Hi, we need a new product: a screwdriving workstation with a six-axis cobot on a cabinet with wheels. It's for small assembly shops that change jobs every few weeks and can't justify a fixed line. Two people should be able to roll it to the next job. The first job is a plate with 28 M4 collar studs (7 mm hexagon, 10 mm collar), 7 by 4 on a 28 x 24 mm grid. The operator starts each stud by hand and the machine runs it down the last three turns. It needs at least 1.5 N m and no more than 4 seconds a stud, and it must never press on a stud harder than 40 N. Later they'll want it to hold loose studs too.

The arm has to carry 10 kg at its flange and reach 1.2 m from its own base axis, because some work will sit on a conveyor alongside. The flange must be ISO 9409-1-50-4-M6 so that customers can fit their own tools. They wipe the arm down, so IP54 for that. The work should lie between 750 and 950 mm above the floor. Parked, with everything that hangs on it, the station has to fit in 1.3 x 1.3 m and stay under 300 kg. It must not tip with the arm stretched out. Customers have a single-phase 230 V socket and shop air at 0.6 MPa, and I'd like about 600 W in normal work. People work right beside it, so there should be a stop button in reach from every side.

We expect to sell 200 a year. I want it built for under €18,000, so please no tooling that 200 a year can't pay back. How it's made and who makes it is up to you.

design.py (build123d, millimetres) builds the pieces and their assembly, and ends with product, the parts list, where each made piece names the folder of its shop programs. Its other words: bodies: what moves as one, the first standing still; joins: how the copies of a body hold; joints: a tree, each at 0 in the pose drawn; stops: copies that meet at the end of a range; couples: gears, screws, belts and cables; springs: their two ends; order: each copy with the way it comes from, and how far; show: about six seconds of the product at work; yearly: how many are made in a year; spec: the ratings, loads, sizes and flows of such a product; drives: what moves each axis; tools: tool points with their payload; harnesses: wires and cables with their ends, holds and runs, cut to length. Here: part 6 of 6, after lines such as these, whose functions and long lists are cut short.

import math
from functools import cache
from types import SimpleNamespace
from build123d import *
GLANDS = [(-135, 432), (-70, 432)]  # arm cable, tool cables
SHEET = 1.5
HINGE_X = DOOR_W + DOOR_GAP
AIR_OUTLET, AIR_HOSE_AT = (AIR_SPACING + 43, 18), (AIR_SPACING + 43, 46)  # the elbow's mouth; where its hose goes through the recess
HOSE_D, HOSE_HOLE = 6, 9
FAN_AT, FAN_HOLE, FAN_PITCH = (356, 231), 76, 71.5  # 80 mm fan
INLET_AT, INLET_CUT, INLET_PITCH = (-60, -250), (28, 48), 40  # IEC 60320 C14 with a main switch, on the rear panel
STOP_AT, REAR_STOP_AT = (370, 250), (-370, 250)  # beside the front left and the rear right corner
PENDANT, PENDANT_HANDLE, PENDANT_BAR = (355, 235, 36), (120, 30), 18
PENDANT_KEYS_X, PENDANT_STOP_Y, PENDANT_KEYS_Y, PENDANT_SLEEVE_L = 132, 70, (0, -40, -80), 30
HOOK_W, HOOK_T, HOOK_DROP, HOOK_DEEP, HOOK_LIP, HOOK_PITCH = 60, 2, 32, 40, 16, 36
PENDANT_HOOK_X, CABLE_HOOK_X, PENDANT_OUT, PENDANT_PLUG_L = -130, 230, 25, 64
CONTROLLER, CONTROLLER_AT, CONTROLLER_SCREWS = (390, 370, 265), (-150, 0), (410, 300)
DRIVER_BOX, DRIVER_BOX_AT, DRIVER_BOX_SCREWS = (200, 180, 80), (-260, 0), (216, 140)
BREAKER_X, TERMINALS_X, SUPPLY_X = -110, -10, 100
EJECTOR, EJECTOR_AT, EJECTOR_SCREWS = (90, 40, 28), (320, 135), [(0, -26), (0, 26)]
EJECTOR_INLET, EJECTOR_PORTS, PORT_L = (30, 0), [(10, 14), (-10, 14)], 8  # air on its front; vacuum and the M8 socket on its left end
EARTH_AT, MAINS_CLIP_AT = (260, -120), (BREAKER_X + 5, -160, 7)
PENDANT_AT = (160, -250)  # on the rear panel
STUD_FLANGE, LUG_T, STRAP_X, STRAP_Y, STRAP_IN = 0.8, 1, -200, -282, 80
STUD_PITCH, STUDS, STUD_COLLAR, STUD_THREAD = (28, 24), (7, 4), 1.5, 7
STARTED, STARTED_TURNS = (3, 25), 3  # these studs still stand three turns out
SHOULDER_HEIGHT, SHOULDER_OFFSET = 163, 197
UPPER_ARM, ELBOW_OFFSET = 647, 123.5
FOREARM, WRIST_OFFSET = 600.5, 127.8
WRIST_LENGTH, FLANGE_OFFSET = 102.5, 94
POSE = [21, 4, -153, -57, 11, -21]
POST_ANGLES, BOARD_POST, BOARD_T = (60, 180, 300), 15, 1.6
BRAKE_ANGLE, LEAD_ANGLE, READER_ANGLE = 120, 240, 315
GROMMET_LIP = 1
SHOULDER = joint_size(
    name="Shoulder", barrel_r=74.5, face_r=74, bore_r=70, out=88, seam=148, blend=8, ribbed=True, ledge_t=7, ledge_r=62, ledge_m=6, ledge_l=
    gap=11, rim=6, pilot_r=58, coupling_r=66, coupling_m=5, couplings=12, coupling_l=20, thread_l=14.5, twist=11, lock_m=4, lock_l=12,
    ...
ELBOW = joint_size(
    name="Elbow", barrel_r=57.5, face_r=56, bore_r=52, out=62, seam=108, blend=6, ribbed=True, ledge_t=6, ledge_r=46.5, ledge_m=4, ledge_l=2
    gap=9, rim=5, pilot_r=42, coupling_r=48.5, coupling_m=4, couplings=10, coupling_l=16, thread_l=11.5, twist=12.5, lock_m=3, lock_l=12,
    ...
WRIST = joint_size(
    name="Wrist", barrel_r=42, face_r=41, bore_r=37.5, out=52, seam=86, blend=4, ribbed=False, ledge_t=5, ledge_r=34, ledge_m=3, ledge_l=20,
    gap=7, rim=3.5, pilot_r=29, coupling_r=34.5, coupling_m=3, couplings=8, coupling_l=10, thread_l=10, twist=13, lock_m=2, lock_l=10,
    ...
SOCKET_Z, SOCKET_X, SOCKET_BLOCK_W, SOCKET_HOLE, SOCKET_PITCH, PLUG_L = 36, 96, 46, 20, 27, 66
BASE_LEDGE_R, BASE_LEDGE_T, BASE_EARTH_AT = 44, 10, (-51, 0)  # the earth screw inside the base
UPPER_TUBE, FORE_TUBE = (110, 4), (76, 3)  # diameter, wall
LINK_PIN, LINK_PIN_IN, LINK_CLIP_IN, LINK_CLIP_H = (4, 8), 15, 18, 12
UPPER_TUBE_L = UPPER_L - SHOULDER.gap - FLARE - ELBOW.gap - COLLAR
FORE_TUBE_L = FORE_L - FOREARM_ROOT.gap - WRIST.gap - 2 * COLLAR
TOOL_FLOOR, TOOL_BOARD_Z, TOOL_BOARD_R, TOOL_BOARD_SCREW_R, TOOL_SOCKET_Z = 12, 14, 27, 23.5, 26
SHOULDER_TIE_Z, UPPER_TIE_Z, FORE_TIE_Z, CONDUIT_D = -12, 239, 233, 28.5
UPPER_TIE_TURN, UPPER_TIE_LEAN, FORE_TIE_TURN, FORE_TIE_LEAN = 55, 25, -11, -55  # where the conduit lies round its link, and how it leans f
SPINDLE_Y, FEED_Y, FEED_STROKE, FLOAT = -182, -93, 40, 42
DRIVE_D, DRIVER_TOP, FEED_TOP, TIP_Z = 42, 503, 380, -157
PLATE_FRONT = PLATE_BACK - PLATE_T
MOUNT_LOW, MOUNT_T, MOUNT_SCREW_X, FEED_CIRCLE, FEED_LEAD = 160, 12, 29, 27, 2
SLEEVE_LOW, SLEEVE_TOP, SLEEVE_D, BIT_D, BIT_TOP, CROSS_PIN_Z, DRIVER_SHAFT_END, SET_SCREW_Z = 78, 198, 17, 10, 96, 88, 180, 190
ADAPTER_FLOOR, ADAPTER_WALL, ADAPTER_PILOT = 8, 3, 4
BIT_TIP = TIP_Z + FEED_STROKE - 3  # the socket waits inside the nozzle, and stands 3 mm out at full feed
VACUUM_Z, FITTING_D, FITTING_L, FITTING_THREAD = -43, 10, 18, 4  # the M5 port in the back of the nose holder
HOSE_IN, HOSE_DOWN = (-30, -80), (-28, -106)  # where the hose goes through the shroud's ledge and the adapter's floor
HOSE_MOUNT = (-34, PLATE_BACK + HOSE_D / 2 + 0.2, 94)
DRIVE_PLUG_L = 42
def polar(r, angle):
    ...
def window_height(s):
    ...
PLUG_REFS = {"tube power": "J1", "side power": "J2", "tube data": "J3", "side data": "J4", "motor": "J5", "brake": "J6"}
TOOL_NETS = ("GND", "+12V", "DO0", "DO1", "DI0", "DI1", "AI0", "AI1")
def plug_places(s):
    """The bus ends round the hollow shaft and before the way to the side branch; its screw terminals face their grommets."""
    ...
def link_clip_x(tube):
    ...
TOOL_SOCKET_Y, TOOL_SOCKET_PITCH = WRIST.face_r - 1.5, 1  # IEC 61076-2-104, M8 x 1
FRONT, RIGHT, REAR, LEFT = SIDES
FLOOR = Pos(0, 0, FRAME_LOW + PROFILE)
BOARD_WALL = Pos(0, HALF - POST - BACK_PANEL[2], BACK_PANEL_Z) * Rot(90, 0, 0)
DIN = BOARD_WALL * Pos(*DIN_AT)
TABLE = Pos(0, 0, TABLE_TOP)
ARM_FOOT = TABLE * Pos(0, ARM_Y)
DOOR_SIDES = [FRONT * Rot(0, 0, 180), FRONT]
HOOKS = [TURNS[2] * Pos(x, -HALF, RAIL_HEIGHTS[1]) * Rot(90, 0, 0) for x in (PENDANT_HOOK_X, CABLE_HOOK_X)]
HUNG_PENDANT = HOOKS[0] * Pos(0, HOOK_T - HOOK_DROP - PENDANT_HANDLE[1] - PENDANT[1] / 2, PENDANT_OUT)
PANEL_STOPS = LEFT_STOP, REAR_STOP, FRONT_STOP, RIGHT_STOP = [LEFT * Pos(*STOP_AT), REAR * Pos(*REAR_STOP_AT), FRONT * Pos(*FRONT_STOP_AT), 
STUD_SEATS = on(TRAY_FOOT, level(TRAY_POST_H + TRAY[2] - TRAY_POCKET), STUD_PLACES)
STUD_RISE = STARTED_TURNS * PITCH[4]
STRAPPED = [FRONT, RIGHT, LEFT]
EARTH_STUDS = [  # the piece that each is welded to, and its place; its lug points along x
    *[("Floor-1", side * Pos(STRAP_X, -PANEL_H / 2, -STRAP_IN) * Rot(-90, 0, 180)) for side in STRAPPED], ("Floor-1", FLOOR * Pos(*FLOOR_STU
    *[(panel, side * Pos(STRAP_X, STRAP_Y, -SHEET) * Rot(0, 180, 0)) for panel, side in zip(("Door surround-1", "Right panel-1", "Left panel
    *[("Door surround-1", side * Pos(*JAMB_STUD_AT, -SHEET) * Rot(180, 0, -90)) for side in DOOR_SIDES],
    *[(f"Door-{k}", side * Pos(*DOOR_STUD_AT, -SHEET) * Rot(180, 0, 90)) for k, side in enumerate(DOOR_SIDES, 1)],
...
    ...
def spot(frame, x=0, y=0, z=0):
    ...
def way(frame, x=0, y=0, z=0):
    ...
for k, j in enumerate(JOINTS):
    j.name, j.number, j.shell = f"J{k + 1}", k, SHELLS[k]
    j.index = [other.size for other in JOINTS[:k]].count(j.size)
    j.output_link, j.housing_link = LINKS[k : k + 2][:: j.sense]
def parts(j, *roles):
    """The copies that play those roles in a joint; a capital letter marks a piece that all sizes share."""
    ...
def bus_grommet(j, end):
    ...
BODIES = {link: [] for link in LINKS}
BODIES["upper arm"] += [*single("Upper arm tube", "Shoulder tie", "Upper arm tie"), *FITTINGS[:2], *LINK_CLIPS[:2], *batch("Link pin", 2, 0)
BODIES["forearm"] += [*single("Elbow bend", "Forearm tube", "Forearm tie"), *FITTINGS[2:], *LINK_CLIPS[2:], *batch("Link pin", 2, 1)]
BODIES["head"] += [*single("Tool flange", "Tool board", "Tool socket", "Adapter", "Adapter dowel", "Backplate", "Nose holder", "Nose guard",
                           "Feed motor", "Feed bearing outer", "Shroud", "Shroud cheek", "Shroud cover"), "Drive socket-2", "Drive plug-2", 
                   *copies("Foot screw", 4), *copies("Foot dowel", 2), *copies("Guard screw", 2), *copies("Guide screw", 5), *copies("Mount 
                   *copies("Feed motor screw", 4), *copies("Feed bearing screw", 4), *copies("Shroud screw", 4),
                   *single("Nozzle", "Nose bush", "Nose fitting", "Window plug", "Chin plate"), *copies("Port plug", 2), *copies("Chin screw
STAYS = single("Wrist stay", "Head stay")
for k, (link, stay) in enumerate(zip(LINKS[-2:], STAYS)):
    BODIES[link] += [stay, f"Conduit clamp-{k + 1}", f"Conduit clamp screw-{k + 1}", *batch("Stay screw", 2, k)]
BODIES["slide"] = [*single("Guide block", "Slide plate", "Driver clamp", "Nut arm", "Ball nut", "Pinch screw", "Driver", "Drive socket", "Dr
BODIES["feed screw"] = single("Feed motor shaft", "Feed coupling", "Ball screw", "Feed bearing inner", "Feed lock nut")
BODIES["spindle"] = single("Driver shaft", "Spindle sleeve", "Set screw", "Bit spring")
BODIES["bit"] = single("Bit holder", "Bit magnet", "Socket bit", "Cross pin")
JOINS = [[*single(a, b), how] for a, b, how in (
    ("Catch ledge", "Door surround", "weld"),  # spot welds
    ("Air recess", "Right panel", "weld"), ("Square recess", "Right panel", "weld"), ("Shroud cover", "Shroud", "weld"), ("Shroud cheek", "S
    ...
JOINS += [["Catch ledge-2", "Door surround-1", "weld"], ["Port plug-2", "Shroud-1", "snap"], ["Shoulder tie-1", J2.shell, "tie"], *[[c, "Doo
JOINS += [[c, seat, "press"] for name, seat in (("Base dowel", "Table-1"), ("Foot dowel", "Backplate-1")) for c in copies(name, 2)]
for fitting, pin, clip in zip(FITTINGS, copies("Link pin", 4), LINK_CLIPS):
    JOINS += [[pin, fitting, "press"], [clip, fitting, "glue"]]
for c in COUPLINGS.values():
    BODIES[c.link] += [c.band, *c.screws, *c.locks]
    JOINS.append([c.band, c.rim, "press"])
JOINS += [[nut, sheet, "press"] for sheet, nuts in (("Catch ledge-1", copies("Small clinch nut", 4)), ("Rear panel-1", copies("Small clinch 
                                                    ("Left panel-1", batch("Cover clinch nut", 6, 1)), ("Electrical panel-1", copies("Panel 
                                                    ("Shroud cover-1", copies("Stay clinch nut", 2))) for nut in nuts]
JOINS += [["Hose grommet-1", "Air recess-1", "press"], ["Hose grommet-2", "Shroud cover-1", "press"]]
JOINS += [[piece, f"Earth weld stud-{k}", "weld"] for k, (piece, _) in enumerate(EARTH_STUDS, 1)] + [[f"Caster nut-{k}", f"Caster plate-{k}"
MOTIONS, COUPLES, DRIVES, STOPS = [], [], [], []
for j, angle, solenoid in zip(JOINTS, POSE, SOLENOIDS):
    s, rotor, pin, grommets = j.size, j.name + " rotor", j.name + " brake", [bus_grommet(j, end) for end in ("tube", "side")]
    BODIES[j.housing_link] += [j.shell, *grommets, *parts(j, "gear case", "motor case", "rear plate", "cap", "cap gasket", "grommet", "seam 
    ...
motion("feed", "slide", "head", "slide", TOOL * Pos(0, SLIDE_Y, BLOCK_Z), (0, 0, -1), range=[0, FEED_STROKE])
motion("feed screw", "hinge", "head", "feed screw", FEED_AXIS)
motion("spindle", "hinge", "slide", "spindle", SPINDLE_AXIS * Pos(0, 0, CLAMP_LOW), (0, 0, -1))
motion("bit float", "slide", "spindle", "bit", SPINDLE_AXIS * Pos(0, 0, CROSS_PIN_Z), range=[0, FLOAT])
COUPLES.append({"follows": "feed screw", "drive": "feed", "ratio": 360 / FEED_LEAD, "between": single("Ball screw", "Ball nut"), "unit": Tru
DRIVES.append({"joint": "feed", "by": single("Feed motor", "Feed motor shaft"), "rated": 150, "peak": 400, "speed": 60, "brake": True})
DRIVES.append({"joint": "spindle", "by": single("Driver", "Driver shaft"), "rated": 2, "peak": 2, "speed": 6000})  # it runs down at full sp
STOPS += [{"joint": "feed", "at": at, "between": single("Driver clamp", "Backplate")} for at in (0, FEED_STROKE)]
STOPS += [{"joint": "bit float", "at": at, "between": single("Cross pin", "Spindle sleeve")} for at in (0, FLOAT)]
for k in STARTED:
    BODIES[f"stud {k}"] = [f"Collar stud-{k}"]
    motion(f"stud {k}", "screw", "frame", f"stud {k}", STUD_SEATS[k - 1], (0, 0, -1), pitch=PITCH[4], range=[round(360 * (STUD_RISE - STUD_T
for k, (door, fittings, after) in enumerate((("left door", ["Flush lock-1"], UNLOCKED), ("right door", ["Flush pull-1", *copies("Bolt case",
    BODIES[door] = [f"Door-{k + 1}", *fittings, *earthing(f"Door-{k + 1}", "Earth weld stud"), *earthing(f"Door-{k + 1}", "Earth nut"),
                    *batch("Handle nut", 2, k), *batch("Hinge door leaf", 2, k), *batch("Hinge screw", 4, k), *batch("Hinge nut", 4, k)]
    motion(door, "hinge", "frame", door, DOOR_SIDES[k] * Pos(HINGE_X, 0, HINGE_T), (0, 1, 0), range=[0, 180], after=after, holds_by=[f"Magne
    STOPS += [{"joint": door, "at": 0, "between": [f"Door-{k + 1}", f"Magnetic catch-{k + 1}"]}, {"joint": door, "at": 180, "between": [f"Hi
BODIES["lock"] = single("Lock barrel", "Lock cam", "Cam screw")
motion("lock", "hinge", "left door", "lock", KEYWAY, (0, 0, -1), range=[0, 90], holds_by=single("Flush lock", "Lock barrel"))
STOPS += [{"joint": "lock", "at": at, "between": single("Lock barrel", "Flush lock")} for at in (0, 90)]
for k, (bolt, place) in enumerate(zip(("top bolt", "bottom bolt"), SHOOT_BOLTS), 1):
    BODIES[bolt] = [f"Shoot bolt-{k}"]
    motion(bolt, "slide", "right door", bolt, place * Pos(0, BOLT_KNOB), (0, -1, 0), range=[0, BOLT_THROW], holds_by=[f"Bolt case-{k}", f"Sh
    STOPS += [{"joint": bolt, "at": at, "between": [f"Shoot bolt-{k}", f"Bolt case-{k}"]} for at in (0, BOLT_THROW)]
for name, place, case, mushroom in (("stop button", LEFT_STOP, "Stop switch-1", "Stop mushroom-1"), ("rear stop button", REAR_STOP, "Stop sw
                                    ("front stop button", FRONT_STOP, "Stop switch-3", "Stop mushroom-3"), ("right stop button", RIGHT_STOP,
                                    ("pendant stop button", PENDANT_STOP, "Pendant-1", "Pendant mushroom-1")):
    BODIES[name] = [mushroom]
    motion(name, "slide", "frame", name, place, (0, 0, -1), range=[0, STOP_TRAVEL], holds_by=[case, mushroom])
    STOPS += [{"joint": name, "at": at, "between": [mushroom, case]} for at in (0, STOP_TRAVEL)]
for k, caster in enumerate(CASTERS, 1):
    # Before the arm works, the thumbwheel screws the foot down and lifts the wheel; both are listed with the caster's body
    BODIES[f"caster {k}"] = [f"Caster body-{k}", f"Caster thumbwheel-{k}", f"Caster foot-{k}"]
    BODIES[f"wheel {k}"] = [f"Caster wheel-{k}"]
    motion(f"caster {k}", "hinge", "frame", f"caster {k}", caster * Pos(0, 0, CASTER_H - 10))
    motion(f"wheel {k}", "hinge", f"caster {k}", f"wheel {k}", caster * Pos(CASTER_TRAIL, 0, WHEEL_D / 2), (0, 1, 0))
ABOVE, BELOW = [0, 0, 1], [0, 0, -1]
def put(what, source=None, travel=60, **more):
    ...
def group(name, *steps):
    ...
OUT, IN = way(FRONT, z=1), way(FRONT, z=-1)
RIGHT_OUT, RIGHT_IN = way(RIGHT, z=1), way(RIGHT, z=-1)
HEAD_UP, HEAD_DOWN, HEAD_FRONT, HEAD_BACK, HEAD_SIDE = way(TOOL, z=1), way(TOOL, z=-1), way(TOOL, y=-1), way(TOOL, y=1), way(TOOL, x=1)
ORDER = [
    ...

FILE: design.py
    group("head", put("Backplate-1"), put(single("Guide rail", "Guide block"), HEAD_BACK), put([f"Guide screw-{k}" for k in (1, 2, 5)], HEAD_BACK),
          put(copies("Guide screw", 2, 3), HEAD_BACK, aside={"Guide block-1": [45 * v for v in HEAD_DOWN]}), put("@slide", HEAD_BACK), put(copies("Slide screw", 4), HEAD_BACK, 80),
          put("Driver clamp-1", HEAD_FRONT), put(copies("Clamp screw", 4), HEAD_BACK, 80), put("@feed", HEAD_UP, 120), put(copies("Mount screw", 2), HEAD_FRONT, 100),
          put("@adapter", HEAD_DOWN, 80), put(copies("Foot dowel", 2), HEAD_FRONT), put("Feed lock nut-1", HEAD_DOWN),
          put("@nose", HEAD_FRONT, 80), put(copies("Foot screw", 4), HEAD_FRONT, 100), put("Chin plate-1", path=[[3 * v for v in HEAD_UP], [100 * v for v in HEAD_FRONT]]),
          put(copies("Chin screw", 2), HEAD_FRONT, 100), put("@driver", HEAD_UP, 600), put("Pinch screw-1", HEAD_SIDE, 80), put("Socket bit-1", HEAD_DOWN), put("@nozzle", HEAD_DOWN)),
    put("@head", path=[[12 * v for v in HEAD_DOWN], [300 * v for v in HEAD_FRONT]]), put(copies("Adapter screw", 4), HEAD_DOWN, 70),
    *[group(f"stay {k}", put(stay), put(f"Conduit clamp-{k}", way(clamp, x=1)), put(f"Conduit clamp screw-{k}", way(clamp, x=-1))) for k, (stay, clamp) in enumerate(zip(STAYS, CONDUIT_CLAMPS), 1)],
    group("cover", put("Shroud cover-1"), put(copies("Stay clinch nut", 2), HEAD_FRONT)),
    group("shroud", put("Shroud-1"), put("Shroud cheek-1", HEAD_BACK), put("@cover", HEAD_UP, 330), put("Hose grommet-2", HEAD_UP),
          put("@stay 2", HEAD_BACK), put(batch("Stay screw", 2, 1), HEAD_BACK)), put("@shroud", HEAD_UP, 620),
    put([*copies("Shroud screw", 2), "Port plug-1"], way(TOOL, x=-1)), put([*copies("Shroud screw", 2, 3), "Port plug-2"], HEAD_SIDE), put("Window plug-1", HEAD_FRONT),
    put("@stay 1", way(J6.housing, y=1)), put(batch("Stay screw", 2, 0), way(J6.housing, y=1)), put(single("Shoulder tie", "Upper arm tie", "Forearm tie"), in_place="tied"),
    *[put(what, way(side, z=1)) for k, side in enumerate((REAR, LEFT)) for what in (f"Service cover-{k + 1}", batch("Cover screw", 6, k))],
    put(copies("Pendant hook", 2), IN), put(copies("Panel screw", 4, 29), IN),
    put(single("Pendant", "Pendant screen", "Pendant mushroom"), path=[[0, 0, HOOK_LIP], [100 * v for v in IN]]),
    group("tray", put("Tray-1"), put(copies("Collar stud", STUDS[0] * STUDS[1]), ABOVE, 20)),
    put(copies("Tray post", 4), ABOVE, 20), put("@tray", OUT, 250), put(copies("Tray screw", 4), ABOVE, 50),
]


# ---------------------------------------------------------------- Wiring
# 230 V, 10 A: inlet with main switch > breaker > terminals > arm controller (6 A), driver controller (1 A), 24 V supply.
#   Earth wires run to studs on the electrical panel, floor, table, each side panel and both doors; the frame is bonded by the electrical panel's screws.
#   The arm cable's earth core ends under a screw in the arm's base.
# 48 V, 25 A, which the arm controller limits and fuses: arm cable (6 mm2) > J1 > J2 > J3 on AWG12, which bears all of it
#   > 12 A fuse on J3's board > J4 > J5 > J6 on AWG16 > 1 A fuse on J6's board > tool board on AWG26. A twisted CAN pair runs in the same braid and ends in 120 ohms at the tool board.
#   Each joint's board makes 12 V and 3.3 V, drives its motor (motor lead) and its brake (brake lead), and reads both encoders (reader under the board).
# 36 V, 4 A: driver controller > two tool cables > screwdriver and feed motor. Each has its drive, encoder and brake output built in, and takes supply, enable and RS-485 on twisted pairs.
#   The eight-pole M12 plugs and sockets at both ends of these cables are of the 60 V kind.
# 24 V, 0.1 A: supply > fan.
# Air, 0.5 MPa: air unit > air hose > ejector. Vacuum: ejector > hose beside the tool cables > nose holder > nose > round the bit > nozzle's mouth, where it holds a fastener in the socket.
#   The driver controller opens the ejector's valve (24 V, 0.1 A, ejector lead), and the vacuum switch tells it that a fastener is there.
# 24 V, 0.5 A: arm controller > pendant lead > pendant cable > teach pendant, whose keys switch the arm on, start it, and reset it after a stop.
#   Its enabling switch closes a two-channel input of the arm controller over two pairs of its own; the arm is jogged only while both are closed.
# Stop: the left and front buttons in series, the rear and right buttons in series, and the pendant's button each close a two-channel input of the arm controller. When one opens,
#   the controller brakes the axes by their motors, cuts the 48 V, so that all brake bolts drop, and opens the driver controller's two enables.

HARNESSES = []
LENGTHS = {  # mm of free wire, from each end or hold to the next
    "Mains": [135, 31, 90, 120], "Breaker link": [120], "Supply link": [135], "Earth link": [100], "Arm controller cord": [360], "Driver signals": [195],
    "Driver controller cord": [145, 90, 150], "Fan lead": [80, 120, 125, 165], "Tool socket lead": [24], "Pendant lead": [265],
    "Floor earth": [305], "Rear panel earth": [335], "Table earth": [385], "Front earth": [165], "Right panel earth": [165], "Left panel earth": [165], "Left door earth": [240], "Right door earth": [240],
    "Stop lead": [160, 101, 101, 101, 300], "Rear stop lead": [160, 101, 101, 101, 185, 125, 120, 215],
    "Front stop lead": [236, 101, 101, 101, 345], "Right stop lead": [160, 101, 101, 101, 185, 147, 215], "Pendant cable": [3700], "Arm cable": [350, 285, 530],
    "Tool cables": [230, 215, 106, 111, 200, 91, 740, 275, 732, 1010, 285, 378, 305, 240], "Head hose": [175, 180, 41], "Air hose": [58, 235], "Ejector lead": [115, 101, 195],
    "Base bus": [37, 100, 245, 26, 33], "Shoulder bus": [26, 28, 270, 26, 33], "Upper arm bus": [26, 28, 160, 403, 120, 23, 28], "Forearm bus": [19, 33, 265, 408, 105, 17, 28],
    "Wrist bus": [18, 32, 170, 17, 28], "Hand bus": [18, 32, 145, 17, 28], "Flange bus": [31, 120],
    **{f"{j.name} motor lead": [{"Shoulder": 47, "Elbow": 41, "Wrist": 33}[j.size.name]] for j in JOINTS},
    **{f"{j.name} brake lead": [32 if j.size is WRIST else 38] for j in JOINTS},
}
SUPPLY_AMPS, NODE_AMPS, TOOL_AMPS = 25, 0.1, 0.3  # without end: the controller, a board with its brake, the tool board
WRIST_AMPS = WRIST.amps + NODE_AMPS
PHASES = {"Shoulder": "AWG12", "Elbow": "AWG16", "Wrist": "AWG20"}
PAIRS = {"power": (("GND", "black"), ("+48V", "red")), "data": (("CAN_H", "white"), ("CAN_L", "blue"))}
CAN_PAIR, CAN_PAIR_D = "2x0.09 PTFE twisted pair torsion cable", 1.5  # 120 ohms, with no jacket
BASE_PINS = {"GND": 1, "+48V": 2, "PE": 3, "CAN_H": 4, "CAN_L": 5}  # of the base connector


def harness(name, after, ends, runs, **rest):
    """A run lists ends, holds and points; the free lengths are put in after each end or hold."""
    lengths = iter(LENGTHS.get(name, []))
    for run in runs:
        run["via"] = [item for stop in run["via"][:-1] for item in ([stop, next(lengths, 0)] if isinstance(stop, str) else [stop])] + run["via"][-1:]
    HARNESSES.append({"name": name, "after": after, "ends": ends, "runs": runs, **rest})


def lead(name, after, start, points, end, wires=(), cover=None, **rest):
    """An unbranched harness whose wires go from pin to like pin."""
    wires = [[net, f"a.{k}", f"b.{k}", *more] for k, (net, *more) in enumerate(wires, 1)]
    harness(name, after, {"a": start, "b": end}, [{"via": ["a", *points, "b"], **({"cover": cover} if cover else {})}], wires=wires, **rest)


def terminal(copy, by, frame, at, out, row=(1, 0, 0), **more):
    return {"on": copy, "by": by, "at": spot(frame, *at), "out": way(frame, *out), "row": way(frame, *row), **more}


def board_plug(j, role):
    return {"board": parts(j, "board")[0], "ref": PLUG_REFS[role]}


def taped(copy, frame, at, along):
    return {"by": "tape", "on": copy, "at": spot(frame, *at), "along": way(frame, *along)}


def bus_end(j, end, **step):
    """A joint's end of a length of bus: the grommet that holds it, its way from there to the coupling, and the tails that arch over to the board's terminal and plug.
    While the coupling is still open and the cap off, a cord draws the bare tails through the joint."""
    s, x = j.size, j.size.side_r * (end == "side")
    if end == "tube":
        onward = [(0, 0, z) for z in (s.plate_top, s.roller_w, -s.gap)]
    else:
        gap = (s.motor_d / 2 + s.bore_r) / 2 - 0.5
        onward = [(gap, 0, window_height(s) + 12), (s.barrel_r + 1, 0, window_height(s) - 3)]
    power, data = (Vector(plug_places(s)[f"{end} {pair}"]) - Vector(x, 0) for pair in PAIRS)
    foot, bend = Vector(x, 0, s.board_top + GROMMET_LIP), power.length / 3 - 1.8
    arch = [foot + power.normalized() * (bend + aside) + Vector(0, 0, up) for aside, up in (polar(bend, 135), polar(bend, 90))]
    tails = {"power": (dict(board_plug(j, f"{end} power"), out=way(j.housing, y=-1) if end == "tube" else way(j.housing, x=1), **step), [spot(j.housing, *p) for p in arch]),
             "data": (dict(board_plug(j, f"{end} data"), fitted_in_place=True, **step), [spot(j.housing, *foot + data / 2 + Vector(0, 0, 13))])}
    return SimpleNamespace(hold={"by": bus_grommet(j, end), "at": spot(j.housing, x, 0, s.board_z + BOARD_T / 2), "along": way(j.housing, z=1), **step},
                           onward=[spot(j.housing, *p) for p in onward], tails=tails)


def bus_cores(gauge, amps, near, far, fused=None):
    """The two supply wires and the twisted CAN pair. near, far: the end and pin of each net; fused: the net behind a fuse on the near board."""
    wires = [[f"{fused}>{net}" if fused and net == "+48V" else net, "%s.%d" % near[net], "%s.%d" % far[net], f"{gauge} PTFE flex {colour}", round(amps, 1)] for net, colour in PAIRS["power"]]
    cores = [[net, str(near[net][1]), str(far[net][1]), colour, 0.05] for net, colour in PAIRS["data"]]
    return {"wires": wires, "cables": [{"kind": CAN_PAIR, "d": CAN_PAIR_D, "from": near["CAN_H"][0], "to": far["CAN_H"][0], "cores": cores}]}


def tail_pins(side):
    return {net: (f"{side} {pair}", k) for pair in PAIRS for k, (net, _) in enumerate(PAIRS[pair], 1)}


def bus(name, after, gauge, amps, near, between, far, clips=None, fused=None):
    """From one joint's board to the next, in a braid that is held at both ends."""
    harness(name, after, {f"{side} {pair}": end.tails[pair][0] for side, end in (("near", near), ("far", far)) for pair in PAIRS},
            [*[{"via": [f"near {pair}", *near.tails[pair][1][::-1], "near"], "dressed": pair == "power"} for pair in PAIRS],
             {"via": ["near", *near.onward, *between, *far.onward[::-1], "far"], "cover": "braid"},
             *[{"via": ["far", *far.tails[pair][1], f"far {pair}"], "dressed": pair == "power"} for pair in PAIRS]],
            holds={"near": near.hold, **(clips or {}), "far": far.hold}, **bus_cores(gauge, amps, tail_pins("near"), tail_pins("far"), fused))


def link_clips(name, foot, tube, length):
    return {f"clip {k}": {"by": f"{name}-{k}", "at": spot(place, link_clip_x(tube)), "along": way(place, z=1)} for k, place in enumerate(at_tube_ends(foot, length, LINK_CLIP_IN), 1)}


FIRST, LAST = bus_end(J1, "tube", after="@J1"), bus_end(J6, "tube", after="@tool flange")
BASE_CORES = bus_cores("AWG12", SUPPLY_AMPS, {net: ("socket", pin) for net, pin in BASE_PINS.items()}, tail_pins("far"))
BASE_CORES["wires"].append(["PE", f"socket.{BASE_PINS['PE']}", "earth.1", "AWG12 PTFE flex green-yellow"])
harness("Base bus", "Base earth screw-1",
        {"socket": terminal("Base socket-1", "lead", BASE_SOCKET, (0, 0, -10), (0, 0, -1)), "earth": terminal("Base earth screw-1", "ring M5", ARM_FOOT, (*BASE_EARTH_AT, BASE_LEDGE_T), (1, 0, 0), (0, 0, 1)),
         **{f"far {pair}": FIRST.tails[pair][0] for pair in PAIRS}},
        [{"via": ["socket", "fork"], "cover": "braid"}, {"via": ["fork", spot(ARM_FOOT, 0, 0, 20), "earth"]},
         {"via": ["fork", spot(ARM_FOOT, 7, 0, SOCKET_Z + 6), *FIRST.onward[::-1], "far"], "cover": "braid"},
         *[{"via": ["far", *FIRST.tails[pair][1], f"far {pair}"], "dressed": pair == "power"} for pair in PAIRS]],
        holds={"fork": {"at": spot(ARM_FOOT, 50, 0, SOCKET_Z), "along": way(ARM_FOOT, x=-1)}, "far": FIRST.hold}, **BASE_CORES)
bus("Shoulder bus", "@J1", "AWG12", SUPPLY_AMPS, bus_end(J1, "side"), [], bus_end(J2, "tube", after="@J2"))
# Each link takes its bus while both its ends are open
bus("Upper arm bus", "Link pin-2", "AWG12", ELBOW.amps + NODE_AMPS + 3 * WRIST_AMPS + TOOL_AMPS, bus_end(J2, "side", after="@upper arm"), ["clip 1", "clip 2"], bus_end(J3, "side", after="@J3"),
    link_clips("Upper arm clip", UPPER_TUBE_FOOT, UPPER_TUBE, UPPER_TUBE_L))
bus("Forearm bus", "Link pin-4", "AWG16", 3 * WRIST_AMPS + TOOL_AMPS, bus_end(J3, "tube", after="@forearm"), [spot(J3.face, 18, 0, -37), spot(FORE_ROOT, 5, 0, 0), "clip 1", "clip 2"],
    bus_end(J4, "side", after="@J4"), link_clips("Forearm clip", FORE_TUBE_FOOT, FORE_TUBE, FORE_TUBE_L), "WRIST_48V")
bus("Wrist bus", "@J4", "AWG16", 2 * WRIST_AMPS + TOOL_AMPS, bus_end(J4, "tube"), [], bus_end(J5, "side", after="@J5"))
bus("Hand bus", "@J5", "AWG16", WRIST_AMPS + TOOL_AMPS, bus_end(J5, "tube"), [], bus_end(J6, "side", after="@J6"))
harness("Flange bus", "Tool socket-1", {"joint": LAST.tails["data"][0], "tool": {"board": "Tool board-1", "ref": "J1"}},
        [{"via": ["joint", *LAST.tails["data"][1], "near"]}, {"via": ["near", *LAST.onward, "tool"], "cover": "braid"}], holds={"near": LAST.hold},
        **bus_cores("AWG26", TOOL_AMPS, *({net: (end, k) for k, (net, _) in enumerate(PAIRS["data"] + PAIRS["power"], 1)} for end in ("joint", "tool")), "TOOL_48V"))
lead("Tool socket lead", "Tool socket-1", terminal("Tool socket-1", "lead", TOOL, (0, TOOL_SOCKET_Y - 8, TOOL_SOCKET_Z), (0, -1, 0), pitch=0.6), [], {"board": "Tool board-1", "ref": "J2", "fitted_in_place": True},
     [(net, "AWG30 silicone " + colour, 0.3) for net, colour in zip(TOOL_NETS, ("black", "red", "blue", "violet", "green", "yellow", "white", "brown"))])

for j, solenoid in zip(JOINTS, SOLENOIDS):
    s, plugs = j.size, plug_places(j.size)
    hole, notch = polar(s.lead_r, LEAD_ANGLE), polar(s.board_r - 1, BRAKE_ANGLE)
    lead(j.name + " motor lead", f"@{j.name} board", terminal(*parts(j, "stator"), "lead", j.housing, (*hole, s.stator_z + s.stator_l), (0, 0, 1)),
         [spot(j.housing, *hole, s.board_z - 4)], board_plug(j, "motor"), [(net, f"{PHASES[s.name]} PTFE flex {colour}", s.amps) for net, colour in zip("UVW", ("brown", "black", "grey"))])
    lead(j.name + " brake lead", f"@{j.name} board", terminal(*parts(j, "brake solenoid"), "lead", solenoid, (s.solenoid[0] - 3, 0, s.solenoid[2] / 2), (0, 0, 1), (0, 1, 0)),
         [spot(j.housing, *notch, s.board_top), spot(j.housing, *(Vector(notch) + Vector(plugs["brake"])) / 2 + Vector(0, 0, s.board_top + 11))], board_plug(j, "brake"),
         [("FUSED", "AWG28 silicone red", 0.05), ("BRAKE", "AWG28 silicone yellow", 0.05)])

# Cabinet
MAINS = (("L", "brown"), ("N", "blue"), ("PE", "green-yellow"))
EARTH_WIRE = [("PE", "1.5 mm2 green-yellow")]
PENDANT_CORES = (("+24V", "red"), ("0V", "blue"), ("STOP_1A", "white"), ("STOP_1B", "brown"), ("STOP_2A", "grey"), ("STOP_2B", "pink"), ("DATA_A", "green"), ("DATA_B", "yellow"),
                 ("ENABLING_1A", "black"), ("ENABLING_1B", "violet"), ("ENABLING_2A", "grey-pink"), ("ENABLING_2B", "red-blue"))
PENDANT_CABLE = [{"kind": "6x2x0.25 screened twisted pair cable", "d": 8, "from": "a", "to": "b", "cores": [[net, str(k), str(k), colour, 0.5] for k, (net, colour) in enumerate(PENDANT_CORES, 1)]}]
COIL_W, COIL_H = 220, 420  # of the pendant's cable on its hook


def din_terminal(copy, x, side, **more):
    """On top of a unit (side 1) or under it (-1)."""
    middle, height = {"Breaker-1": (BREAKER_X, 82), "Terminal block-1": (TERMINALS_X, 60), "Power supply-1": (SUPPLY_X, 90)}[copy]
    return terminal(copy, "ferrule", DIN, (middle + x, side * height / 2, 18), (0, side, 0), pitch=6, **more)


def mains_wires(count, size, amps):
    return [(net, f"{size} mm2 600 V {colour}", amps * (net != "PE")) for net, colour in MAINS[:count]]


def mains_cord(size, d, amps):
    return [{"kind": f"3x{size} mains cable", "d": d, "from": "a", "to": "b", "cores": [[net, str(k), str(k), colour, amps * (net != "PE")] for k, (net, colour) in enumerate(MAINS, 1)]}]


def coil_turn(out):
    """Up one side of the coil, over the hook at that distance from the rail, and down the other."""
    side = [(COIL_W / 2, -0.7 * COIL_H), (COIL_W / 2 - 10, -0.3 * COIL_H), (HOOK_W / 2, HOOK_T - HOOK_DROP + 5)]
    return [(-x, y, out) for x, y in side] + [(x, y, out) for x, y in side[::-1]]


def stop_lead(name, panel, switch, place, net, plug, on_floor=(), after=None, column=None):
    """Down the inside of its panel, or in a column on the panel beside it, and on to the arm controller."""
    column = place if column is None else column
    mounts = [taped(panel.capitalize() + "-1", column, (0, -down, -SHEET - 3), (0, -1, 0)) for down in range(120, 500, 100)] + list(on_floor)
    holds = {f"mount {k}": mount for k, mount in enumerate(mounts, 1)}
    cores = [[contact.replace("STOP", net), str(k), str(k), colour, 0.1] for k, (contact, colour) in enumerate(PENDANT_CORES[2:6], 1)]
    lead(name, after or "@" + panel, terminal(switch, "ferrule", place, (0, 0, -36), (0, 0, -1), pitch=4), list(holds), plug, holds=holds,
         cables=[{"kind": "4x0.34 cable", "d": 5, "from": "a", "to": "b", "cores": cores}])


harness("Mains", "@rear panel",
        {"inlet": terminal("Mains inlet-1", "spade 4.8", REAR, (*INLET_AT, -20), (0, 0, -1), pitch=8), "breaker": din_terminal("Breaker-1", 0, -1), "earth": din_terminal("Terminal block-1", -36, -1)},
        [{"via": ["inlet", spot(DIN, BREAKER_X - 10, -215, 14), "mount", "fork"]}, {"via": ["fork", "breaker"]}, {"via": ["fork", "earth"]}],
        holds={"mount": {"by": "Cable clip-1", "at": spot(DIN, *MAINS_CLIP_AT), "along": ABOVE}, "fork": {"at": spot(DIN, BREAKER_X + 5, -130, 8), "along": ABOVE}},
        wires=[[net, f"inlet.{k}", to, *rest] for k, (to, (net, *rest)) in enumerate(zip(("breaker.1", "breaker.2", "earth.1"), mains_wires(3, 1.5, 7)), 1)])
lead("Breaker link", "Cable clip-1", din_terminal("Breaker-1", 0, 1), [spot(DIN, BREAKER_X + 35, 80, 18)], din_terminal("Terminal block-1", -30, 1), mains_wires(2, 1.5, 7))
lead("Supply link", "Cable clip-1", din_terminal("Terminal block-1", 30, 1), [spot(DIN, SUPPLY_X - 40, 85, 18)], din_terminal("Power supply-1", 0, 1), mains_wires(2, 1.5, 0.2))
lead("Earth link", "Cable clip-1", din_terminal("Terminal block-1", 36, -1), [], terminal("Earth stud-1", "ring M4", BOARD_WALL, (*EARTH_AT, 0), (-1, 1, 0), (0, 0, 1)), EARTH_WIRE)
LUGS = [terminal(f"Earth weld stud-{k}", "ring M4", place, (0, 0, STUD_FLANGE), (1, 0, 0), (0, 0, 1)) for k, (_, place) in enumerate(EARTH_STUDS, 1)]
FLOOR_LUGS, PANEL_LUGS, JAMB_LUGS, DOOR_LUGS, (REAR_LUG, TABLE_LUG) = LUGS[:4], LUGS[4:7], LUGS[7:9], LUGS[9:11], LUGS[11:]
lead("Floor earth", "@electrics", din_terminal("Terminal block-1", 24, -1), [spot(FLOOR, 235, 385, 110), spot(FLOOR, 255, 380, 30)], FLOOR_LUGS[3], EARTH_WIRE)
lead("Rear panel earth", "@rear panel", din_terminal("Terminal block-1", -22, -1), [spot(FLOOR, 165, 405, 110), spot(FLOOR, 205, 440, 60)], REAR_LUG, EARTH_WIRE)
lead("Table earth", "@table", din_terminal("Terminal block-1", 16, 1), [spot(TABLE, 190, 405, -200), spot(TABLE, 205, 428, -50)], TABLE_LUG, EARTH_WIRE)
for name, side, start, end in zip(("front", "right panel", "left panel"), STRAPPED, FLOOR_LUGS, PANEL_LUGS):
    lead(name.capitalize() + " earth", "@" + name, start, [spot(side, STRAP_X - 55, STRAP_Y - 8, -STRAP_IN / 2)], end, EARTH_WIRE)
for name, side, start, end in zip(("Left", "Right"), DOOR_SIDES, JAMB_LUGS, DOOR_LUGS):
    lead(name + " door earth", "Handle nut-1", start, [spot(side, HINGE_X - 15, 0, -50)], end, [("PE", "1.5 mm2 flex green-yellow")], "braid")
lead("Pendant lead", "@rear panel", terminal("Pendant socket-1", "lead", REAR, (*PENDANT_AT, -10), (0, 0, -1)), [], terminal("Arm controller-1", "M23", FLOOR, (-130, CONTROLLER[1] / 2, 60), (0, 1, 0), fitted_in_place=True),
     cables=PENDANT_CABLE)
lead("Pendant cable", "Pendant-1", terminal("Pendant socket-1", "M23", REAR, (*PENDANT_AT, PENDANT_PLUG_L), (0, 0, 1), drawn="Pendant plug-1"),
     [spot(HOOKS[1], *p) for p in ((-85, -520, 130), (-100, -380, 80), *coil_turn(30), (0, -COIL_H, 25), *coil_turn(20), (0, -COIL_H, 15), *coil_turn(10), (0, -COIL_H - 60, 8), (-170, -COIL_H - 50, 15))],
     terminal("Pendant-1", "lead", HUNG_PENDANT, (PENDANT_KEYS_X, -PENDANT[1] / 2 - PENDANT_SLEEVE_L, 0), (0, -1, 0)), cables=PENDANT_CABLE)
stop_lead("Stop lead", "left panel", "Stop switch-1", LEFT_STOP, "BUTTON", terminal("Arm controller-1", "M12 4", FLOOR, (-310, -CONTROLLER[1] / 2, 40), (0, -1, 0), keyed="numbered sleeves"))
stop_lead("Rear stop lead", "rear panel", "Stop switch-2", REAR_STOP, "REAR_BUTTON", terminal("Arm controller-1", "M12 4", FLOOR, (CONTROLLER_AT[0] + CONTROLLER[0] / 2, 100, 40), (1, 0, 0), (0, 1, 0), keyed="numbered sleeves"),
          [taped("Floor-1", FLOOR, *place) for place in (((365, 410, 3), (0, -1, 0)), ((340, 290, 3), (-0.4, -1, 0)), ((275, 190, 3), (-1, -1, 0)))])
stop_lead("Front stop lead", "left panel", "Stop switch-3", FRONT_STOP, "FRONT_BUTTON", terminal("Arm controller-1", "M12 4", FLOOR, (-280, -CONTROLLER[1] / 2, 40), (0, -1, 0), keyed="numbered sleeves"),
          after="@front", column=LEFT * Pos(395, STOP_AT[1]))
stop_lead("Right stop lead", "right panel", "Stop switch-4", RIGHT_STOP, "RIGHT_BUTTON",
          terminal("Arm controller-1", "M12 4", FLOOR, (CONTROLLER_AT[0] + CONTROLLER[0] / 2, 0, 40), (1, 0, 0), (0, 1, 0), keyed="numbered sleeves"),
          [taped("Floor-1", FLOOR, *place) for place in (((410, -130, 3), (-1, 0, 0)), ((275, -90, 3), (-1, 1, 0)))])
lead("Arm controller cord", "@electrics", din_terminal("Terminal block-1", 0, -1), [spot(DIN, TERMINALS_X - 10, -130, 30), spot(FLOOR, 60, 340, 110)],
     terminal("Arm controller-1", "C13", FLOOR, (10, CONTROLLER[1] / 2, 110), (0, 1, 0)), cables=mains_cord(1.5, 8, 6))
lead("Driver controller cord", "Cable clip-1", din_terminal("Terminal block-1", 0, 1), [spot(DIN, TERMINALS_X - 20, 105, 12), "mount 1", "mount 2"],
     terminal("Driver controller-1", "C13", BOARD_WALL, (DRIVER_BOX_AT[0] + DRIVER_BOX[0] / 2, 55, 30), (1, 0, 0), (0, 1, 0)), cables=mains_cord(1.5, 8, 1),
     holds={f"mount {k}": taped("Electrical panel-1", BOARD_WALL, at, (-1, 0, 0)) for k, at in enumerate(((95, 125, 4.5), (10, 110, 4.5)), 1)})

lead("Fan lead", "@right panel", din_terminal("Power supply-1", 0, -1), ["mount 1", "mount 2", "mount 3"],
     terminal("Fan-1", "lead", RIGHT, (FAN_AT[0], FAN_AT[1] - 40, -18), (0, -1, 0)), [("+24V", "AWG22 red", 0.1), ("0V", "AWG22 black", 0.1)], "twisted",
     holds={f"mount {k}": taped("Electrical panel-1", BOARD_WALL, *place) for k, place in enumerate((((335, -90, 2), (1, 0, 0)), ((400, -10, 2), (0, 1, 0)), ((400, 110, 2), (0, 1, 0))), 1)})
SIGNALS = (("ENABLE_1", "white"), ("ENABLE_2", "brown"), ("START", "green"), ("DONE", "yellow"), ("FAULT", "grey"), ("COMMON", "blue"))
lead("Driver signals", "@electrics", terminal("Arm controller-1", "M12 8", FLOOR, (-260, CONTROLLER[1] / 2, 60), (0, 1, 0)), [],
     terminal("Driver controller-1", "M12 8", BOARD_WALL, (DRIVER_BOX_AT[0], -DRIVER_BOX[1] / 2, 50), (0, -1, 0)),
     cables=[{"kind": "6x0.25 screened cable", "d": 6, "from": "a", "to": "b", "cores": [[net, str(k), str(k), colour, 0.1] for k, (net, colour) in enumerate(SIGNALS, 1)]}])
HOSE = {"kind": "PU hose 6x4 black", "d": HOSE_D}
VACUUM_PORT, EJECTOR_SOCKET = ((-EJECTOR[0] / 2 - PORT_L, *at) for at in EJECTOR_PORTS)
lead("Air hose", "@right panel", terminal("Air elbow-1", "fitting", AIR, (*AIR_OUTLET, 0), (0, 1, 0)), ["grommet"],
     terminal("Ejector-1", "fitting", EJECTOR_FOOT, (*EJECTOR_INLET, EJECTOR[2] + PORT_L), (0, 0, 1)),
     holds={"grommet": {"by": "Hose grommet-1", "at": spot(RECESS_GROMMET, z=-SHEET / 2), "along": RIGHT_IN}}, cables=[{**HOSE, "from": "a", "to": "b"}])
lead("Ejector lead", "Cable clip-1", terminal("Ejector-1", "M8 4", EJECTOR_FOOT, EJECTOR_SOCKET, (-1, 0, 0), (0, 1, 0)), ["mount 1", "mount 2"],
     terminal("Driver controller-1", "M8 4", BOARD_WALL, (DRIVER_BOX_AT[0] + DRIVER_BOX[0] / 2, 75, 62), (1, 0, 0), (0, 1, 0)),
     holds={f"mount {k}": taped("Electrical panel-1", BOARD_WALL, at, (-1, 0, 0)) for k, at in enumerate(((130, 146, 3), (30, 142, 3)), 1)},
     cables=[{"kind": "4x0.25 cable", "d": 4.5, "from": "a", "to": "b",
              "cores": [[net, str(k), str(k), colour, 0.1] for k, (net, colour) in enumerate((("+24V", "brown"), ("SUCK", "white"), ("0V", "blue"), ("HELD", "black")), 1)]}])

lead("Arm cable", "Base bolt-1", terminal("Base socket-1", "M23", BASE_SOCKET, (0, 0, PLUG_L), (0, 0, 1), drawn="Base plug-1", mm2=6),
     [spot(TABLE, *p) for p in ((222, 315, 32), (165, 385, 24), (70, 392, 12))] + ["mount", spot(TABLE, -95, 402, 65), "gland", spot(TABLE, *GLANDS[0], -130)],
     terminal("Arm controller-1", "M23", FLOOR, (GLANDS[0][0], 140, CONTROLLER[2]), (0, 0, 1), fitted_in_place=True, mm2=6),
     holds={"mount": taped("Table-1", TABLE, (5, 392, ARM_CABLE_D / 2 + 0.5), (-1, 0, 0)), "gland": {"by": "Arm cable gland-1", "at": spot(TABLE, *GLANDS[0]), "along": BELOW}},
     cables=[{"kind": "3x6 + 2x0.25 twisted pair robot cable", "d": ARM_CABLE_D, "from": "a", "to": "b", "cores": [[net, str(BASE_PINS[net]), str(BASE_PINS[net]), *rest] for net, *rest in (
         ("GND", "black 6 mm2", SUPPLY_AMPS), ("+48V", "red 6 mm2", SUPPLY_AMPS), ("PE", "green-yellow 6 mm2", 0), ("CAN_H", "white 0.25 mm2", 0.05), ("CAN_L", "blue 0.25 mm2", 0.05))]}])
TOOL_CORES = (  # pair by pair
    ("+36V", "red", 1.4), ("0V", "black", 1.4), ("+36V", "brown", 1.4), ("0V", "grey", 1.4), ("DATA_A", "white", 0.05), ("DATA_B", "blue", 0.05), ("ENABLE", "yellow", 0.05), ("PE", "green-yellow", 0))


def hose_union(side, mate):
    """One end of the push-in union over the shroud's ledge, where the head parts from the arm."""
    return {"by": "fitting", "body": "head", "at": spot(HEAD_GROMMET, z=40), "out": way(HEAD_GROMMET, z=side), "mates": mate}


# The head's own hose is fitted first; a cord draws its tail through the grommet as the shroud comes down
lead("Head hose", "Pinch screw-1", terminal("Nose fitting-1", "fitting", TOOL, (0, PLATE_FRONT + FITTING_L, VACUUM_Z), (0, 1, 0)),
     [spot(TOOL, *HOSE_DOWN, -ADAPTER_FLOOR / 2), "mount", spot(TOOL, HOSE_IN[0] - 3, FEED_Y, MOUNT_LOW), "grommet"], dict(hose_union(-1, "Tool cables.union"), after="Forearm tie-1"),
     holds={"mount": taped("Backplate-1", TOOL, HOSE_MOUNT, (0, 0, 1)), "grommet": {"by": "Hose grommet-2", "at": spot(HEAD_GROMMET, z=-SHEET / 2), "along": HEAD_UP, "after": "@shroud"}},
     cables=[{**HOSE, "from": "a", "to": "b"}])
SHOULDER_LOOP = [[-75, 450, 890], [-105, 545, 955], [-185, 580, 1000], [-240, 490, 1010], [-235, 370, 975], [-218, 285, 985]]
ELBOW_LOOP = [[-257, 254, 1366], [-249, 286, 1418], [-227, 318, 1467], [-187, 343, 1506], [-131, 355, 1528], [-69, 349, 1530], [-14, 325, 1513], [28, 286, 1488],
              [49, 235, 1461], [46, 178, 1437]]
# Behind the shroud the conduit hangs in a service loop, which gives the wrist its whole travel
WRIST_LOOP = [[-47, 54, 1367], [-105, 43, 1340], [-170, 51, 1337], [-232, 74, 1347], [-289, 104, 1334], [-335, 125, 1294], [-366, 129, 1238], [-374, 113, 1176],
              [-360, 83, 1121], [-327, 43, 1083], [-281, 0, 1067], [-230, -40, 1071], [-181, -75, 1093], [-136, -106, 1128]]
HAND_LOOP = [[-65, -179, 1230], [-53, -204, 1255], [-46, -219, 1287], [-51, -222, 1323], [-71, -214, 1353], [-101, -203, 1370]]
harness("Tool cables", "Forearm tie-1",
        {**{f"channel {k}": terminal("Driver controller-1", "M12 8", BOARD_WALL, (DRIVER_BOX_AT[0] + 25 * k + 25, DRIVER_BOX[1] / 2, 25), (0, 1, 0), fitted_in_place=True, keyed="numbered sleeves") for k in (1, 2)},
         **{f"drive {k}": terminal(f"Drive socket-{k}", "M12 8", top, (0, 0, DRIVE_PLUG_L), (0, 0, 1), drawn=f"Drive plug-{k}", keyed="numbered sleeves") for k, top in enumerate(DRIVE_TOPS, 1)},
         "ejector": terminal("Ejector-1", "fitting", EJECTOR_FOOT, VACUUM_PORT, (-1, 0, 0), (0, 1, 0)), "union": hose_union(1, "Head hose.b")},
        [{"via": ["channel 1", "bundle"]}, {"via": ["channel 2", "bundle"]}, {"via": ["ejector", "mount 1", "mount 2", "bundle"]},
         {"via": ["bundle", "gland", *SHOULDER_LOOP, "shoulder tie", "upper tie"]},
         {"via": ["upper tie", *ELBOW_LOOP, "forearm tie", *WRIST_LOOP, "wrist clamp", *HAND_LOOP, "head clamp"], "cover": "conduit 21"},
         {"via": ["head clamp", *[spot(TOOL, *p) for p in ((-185, -50, 380), (-145, -90, 450), (-60, -150, 525))], "drive 1"]},
         {"via": ["head clamp", *[spot(TOOL, *p) for p in ((-200, -50, 385), (-155, -60, 445), (-55, -85, 445))], "drive 2"]},
         {"via": ["head clamp", *[spot(TOOL, *p) for p in ((-188, -47, 372), (-150, -56, 390))], "union"]}],
        holds={**{f"mount {k}": taped("Electrical panel-1", BOARD_WALL, (x, 164, HOSE_D / 2 + 0.5), (-1, 0, 0)) for k, x in enumerate((165, 55), 1)},
               "bundle": {"at": spot(TABLE, *GLANDS[1], -90), "along": ABOVE},
               "gland": {"by": "Tool cable gland-1", "at": spot(TABLE, *GLANDS[1]), "along": ABOVE},
               "shoulder tie": {"by": "Shoulder tie-1", "at": spot(SHOULDER_TIE, y=SHOULDER.face_r + TOOL_BUNDLE_D / 2 + 2), "along": way(SHOULDER_TIE, z=1)},
               "upper tie": {"by": "Upper arm tie-1", "at": spot(UPPER_TIE, y=(UPPER_TUBE[0] + CONDUIT_D) / 2 + 2), "along": way(UPPER_TIE * Rot(0, UPPER_TIE_LEAN, 0), z=1)},
               "forearm tie": {"by": "Forearm tie-1", "at": spot(FORE_TIE, y=(FORE_TUBE[0] + CONDUIT_D) / 2 + 2), "along": way(FORE_TIE * Rot(0, FORE_TIE_LEAN, 0), z=1)},
               "wrist clamp": {"by": "Conduit clamp-1", "at": spot(WRIST_CLAMP), "along": way(WRIST_CLAMP, z=1)},
               "head clamp": {"by": "Conduit clamp-2", "at": spot(HEAD_CLAMP), "along": way(HEAD_CLAMP, z=1)}},
        cables=[*[{"kind": "8x0.25 twisted pair robot cable", "d": TOOL_CABLE_D, "from": f"channel {k}", "to": f"drive {k}", "cores": [[net, str(n), str(n), *rest] for n, (net, *rest) in enumerate(TOOL_CORES, 1)]} for k in (1, 2)],
                {**HOSE, "from": "ejector", "to": "union"}])



HEADING, SOCKET_GAP, HOVER = -15, 0.2, 20  # of the head over the tray; between the socket's mouth and a stud's collar; the lift between two studs
SWUNG_CLEAR = (55, -10, 28, -8, 5, -35)


def over_stud(seat, lift=0):
    flange = seat * Rot(0, 0, HEADING) * Pos(0, -SPINDLE_Y, lift + STUD_COLLAR + SOCKET_GAP + FEED_STROKE - BIT_TIP)
    x, y, z = flange.position - ARM_FOOT.position
    aside = SHOULDER_OFFSET - ELBOW_OFFSET + WRIST_OFFSET
    ahead = math.sqrt(x * x + y * y - aside * aside)
    out, up = ahead - WRIST_LENGTH, z + FLANGE_OFFSET - SHOULDER_HEIGHT
    fold = math.acos((out * out + up * up - UPPER_ARM**2 - FOREARM**2) / (2 * UPPER_ARM * FOREARM))
    base = math.degrees(math.atan2(x, -y) + math.atan2(aside, ahead))
    shoulder = math.degrees(math.atan2(FOREARM * math.sin(fold), UPPER_ARM + FOREARM * math.cos(fold)) - math.atan2(out, up))
    elbow = -math.degrees(fold)
    return [round(angle - drawn, 4) for angle, drawn in zip((base, shoulder, elbow, shoulder + elbow + 90, 0, HEADING - base), POSE)]


def arm_to(angles, seconds, **more):
    return {"move": {**{j.name: angle for j, angle in zip(JOINTS, angles)}, **more}, "seconds": seconds}


def tighten(count, stud):
    """The spindle turns its hexagon into line, the nozzle comes down over the stud, the feed sets the socket on and stops, and the spring alone follows the stud down its thread."""
    run, seat = 360 * STARTED_TURNS, STUD_SEATS[stud - 1]
    in_line = HEADING % 60 + count * run
    return [arm_to(over_stud(seat, HOVER), 0.6, spindle=in_line), arm_to(over_stud(seat), 0.3, feed=15), {"move": {"feed": FEED_STROKE - STUD_RISE}, "seconds": 0.4},
            {"move": {"feed": FEED_STROKE, "bit float": STUD_RISE}, "seconds": 0.1},
            {"move": {"bit float": 0, "spindle": in_line + run, f"stud {stud}": run}, "seconds": 0.5}, arm_to(over_stud(seat, HOVER), 0.7, feed=0)]

product = {
    "name": "Cobot screwdriving workstation",
    "yearly": 200,
    "pieces": PIECES,
    "bodies": BODIES,
    "joins": JOINS,
    "joints": MOTIONS,
    "stops": STOPS,
    "couples": COUPLES,
    "drives": DRIVES,
    "springs": [{"copy": "Bit spring-1", "from": ["bit", spot(SPINDLE_AXIS, z=BIT_TOP)], "to": ["spindle", spot(SPINDLE_AXIS, z=DRIVER_SHAFT_END)]}],
    "tools": [{"on": "Tool flange-1", "at": spot(TOOL), "payload_kg": 5.5}],  # what the 4.5 kg head leaves of the arm's 10 kg
    "order": ORDER,
    "harnesses": HARNESSES,
    "show": [*[step for count, stud in enumerate(STARTED) for step in tighten(count, stud)], arm_to(SWUNG_CLEAR, 0.9), arm_to([0] * 6, 1)],
    "spec": {"grams": 250000, "volts": 230, "watts": 600,
             "flows": [{"of": "air", "bar": 0.85, "in": spot(SPINDLE_AXIS, z=TIP_Z + 2), "out": spot(TOOL, 0, PLATE_FRONT + 2, VACUUM_Z)}]},  # the suction through the nose
}
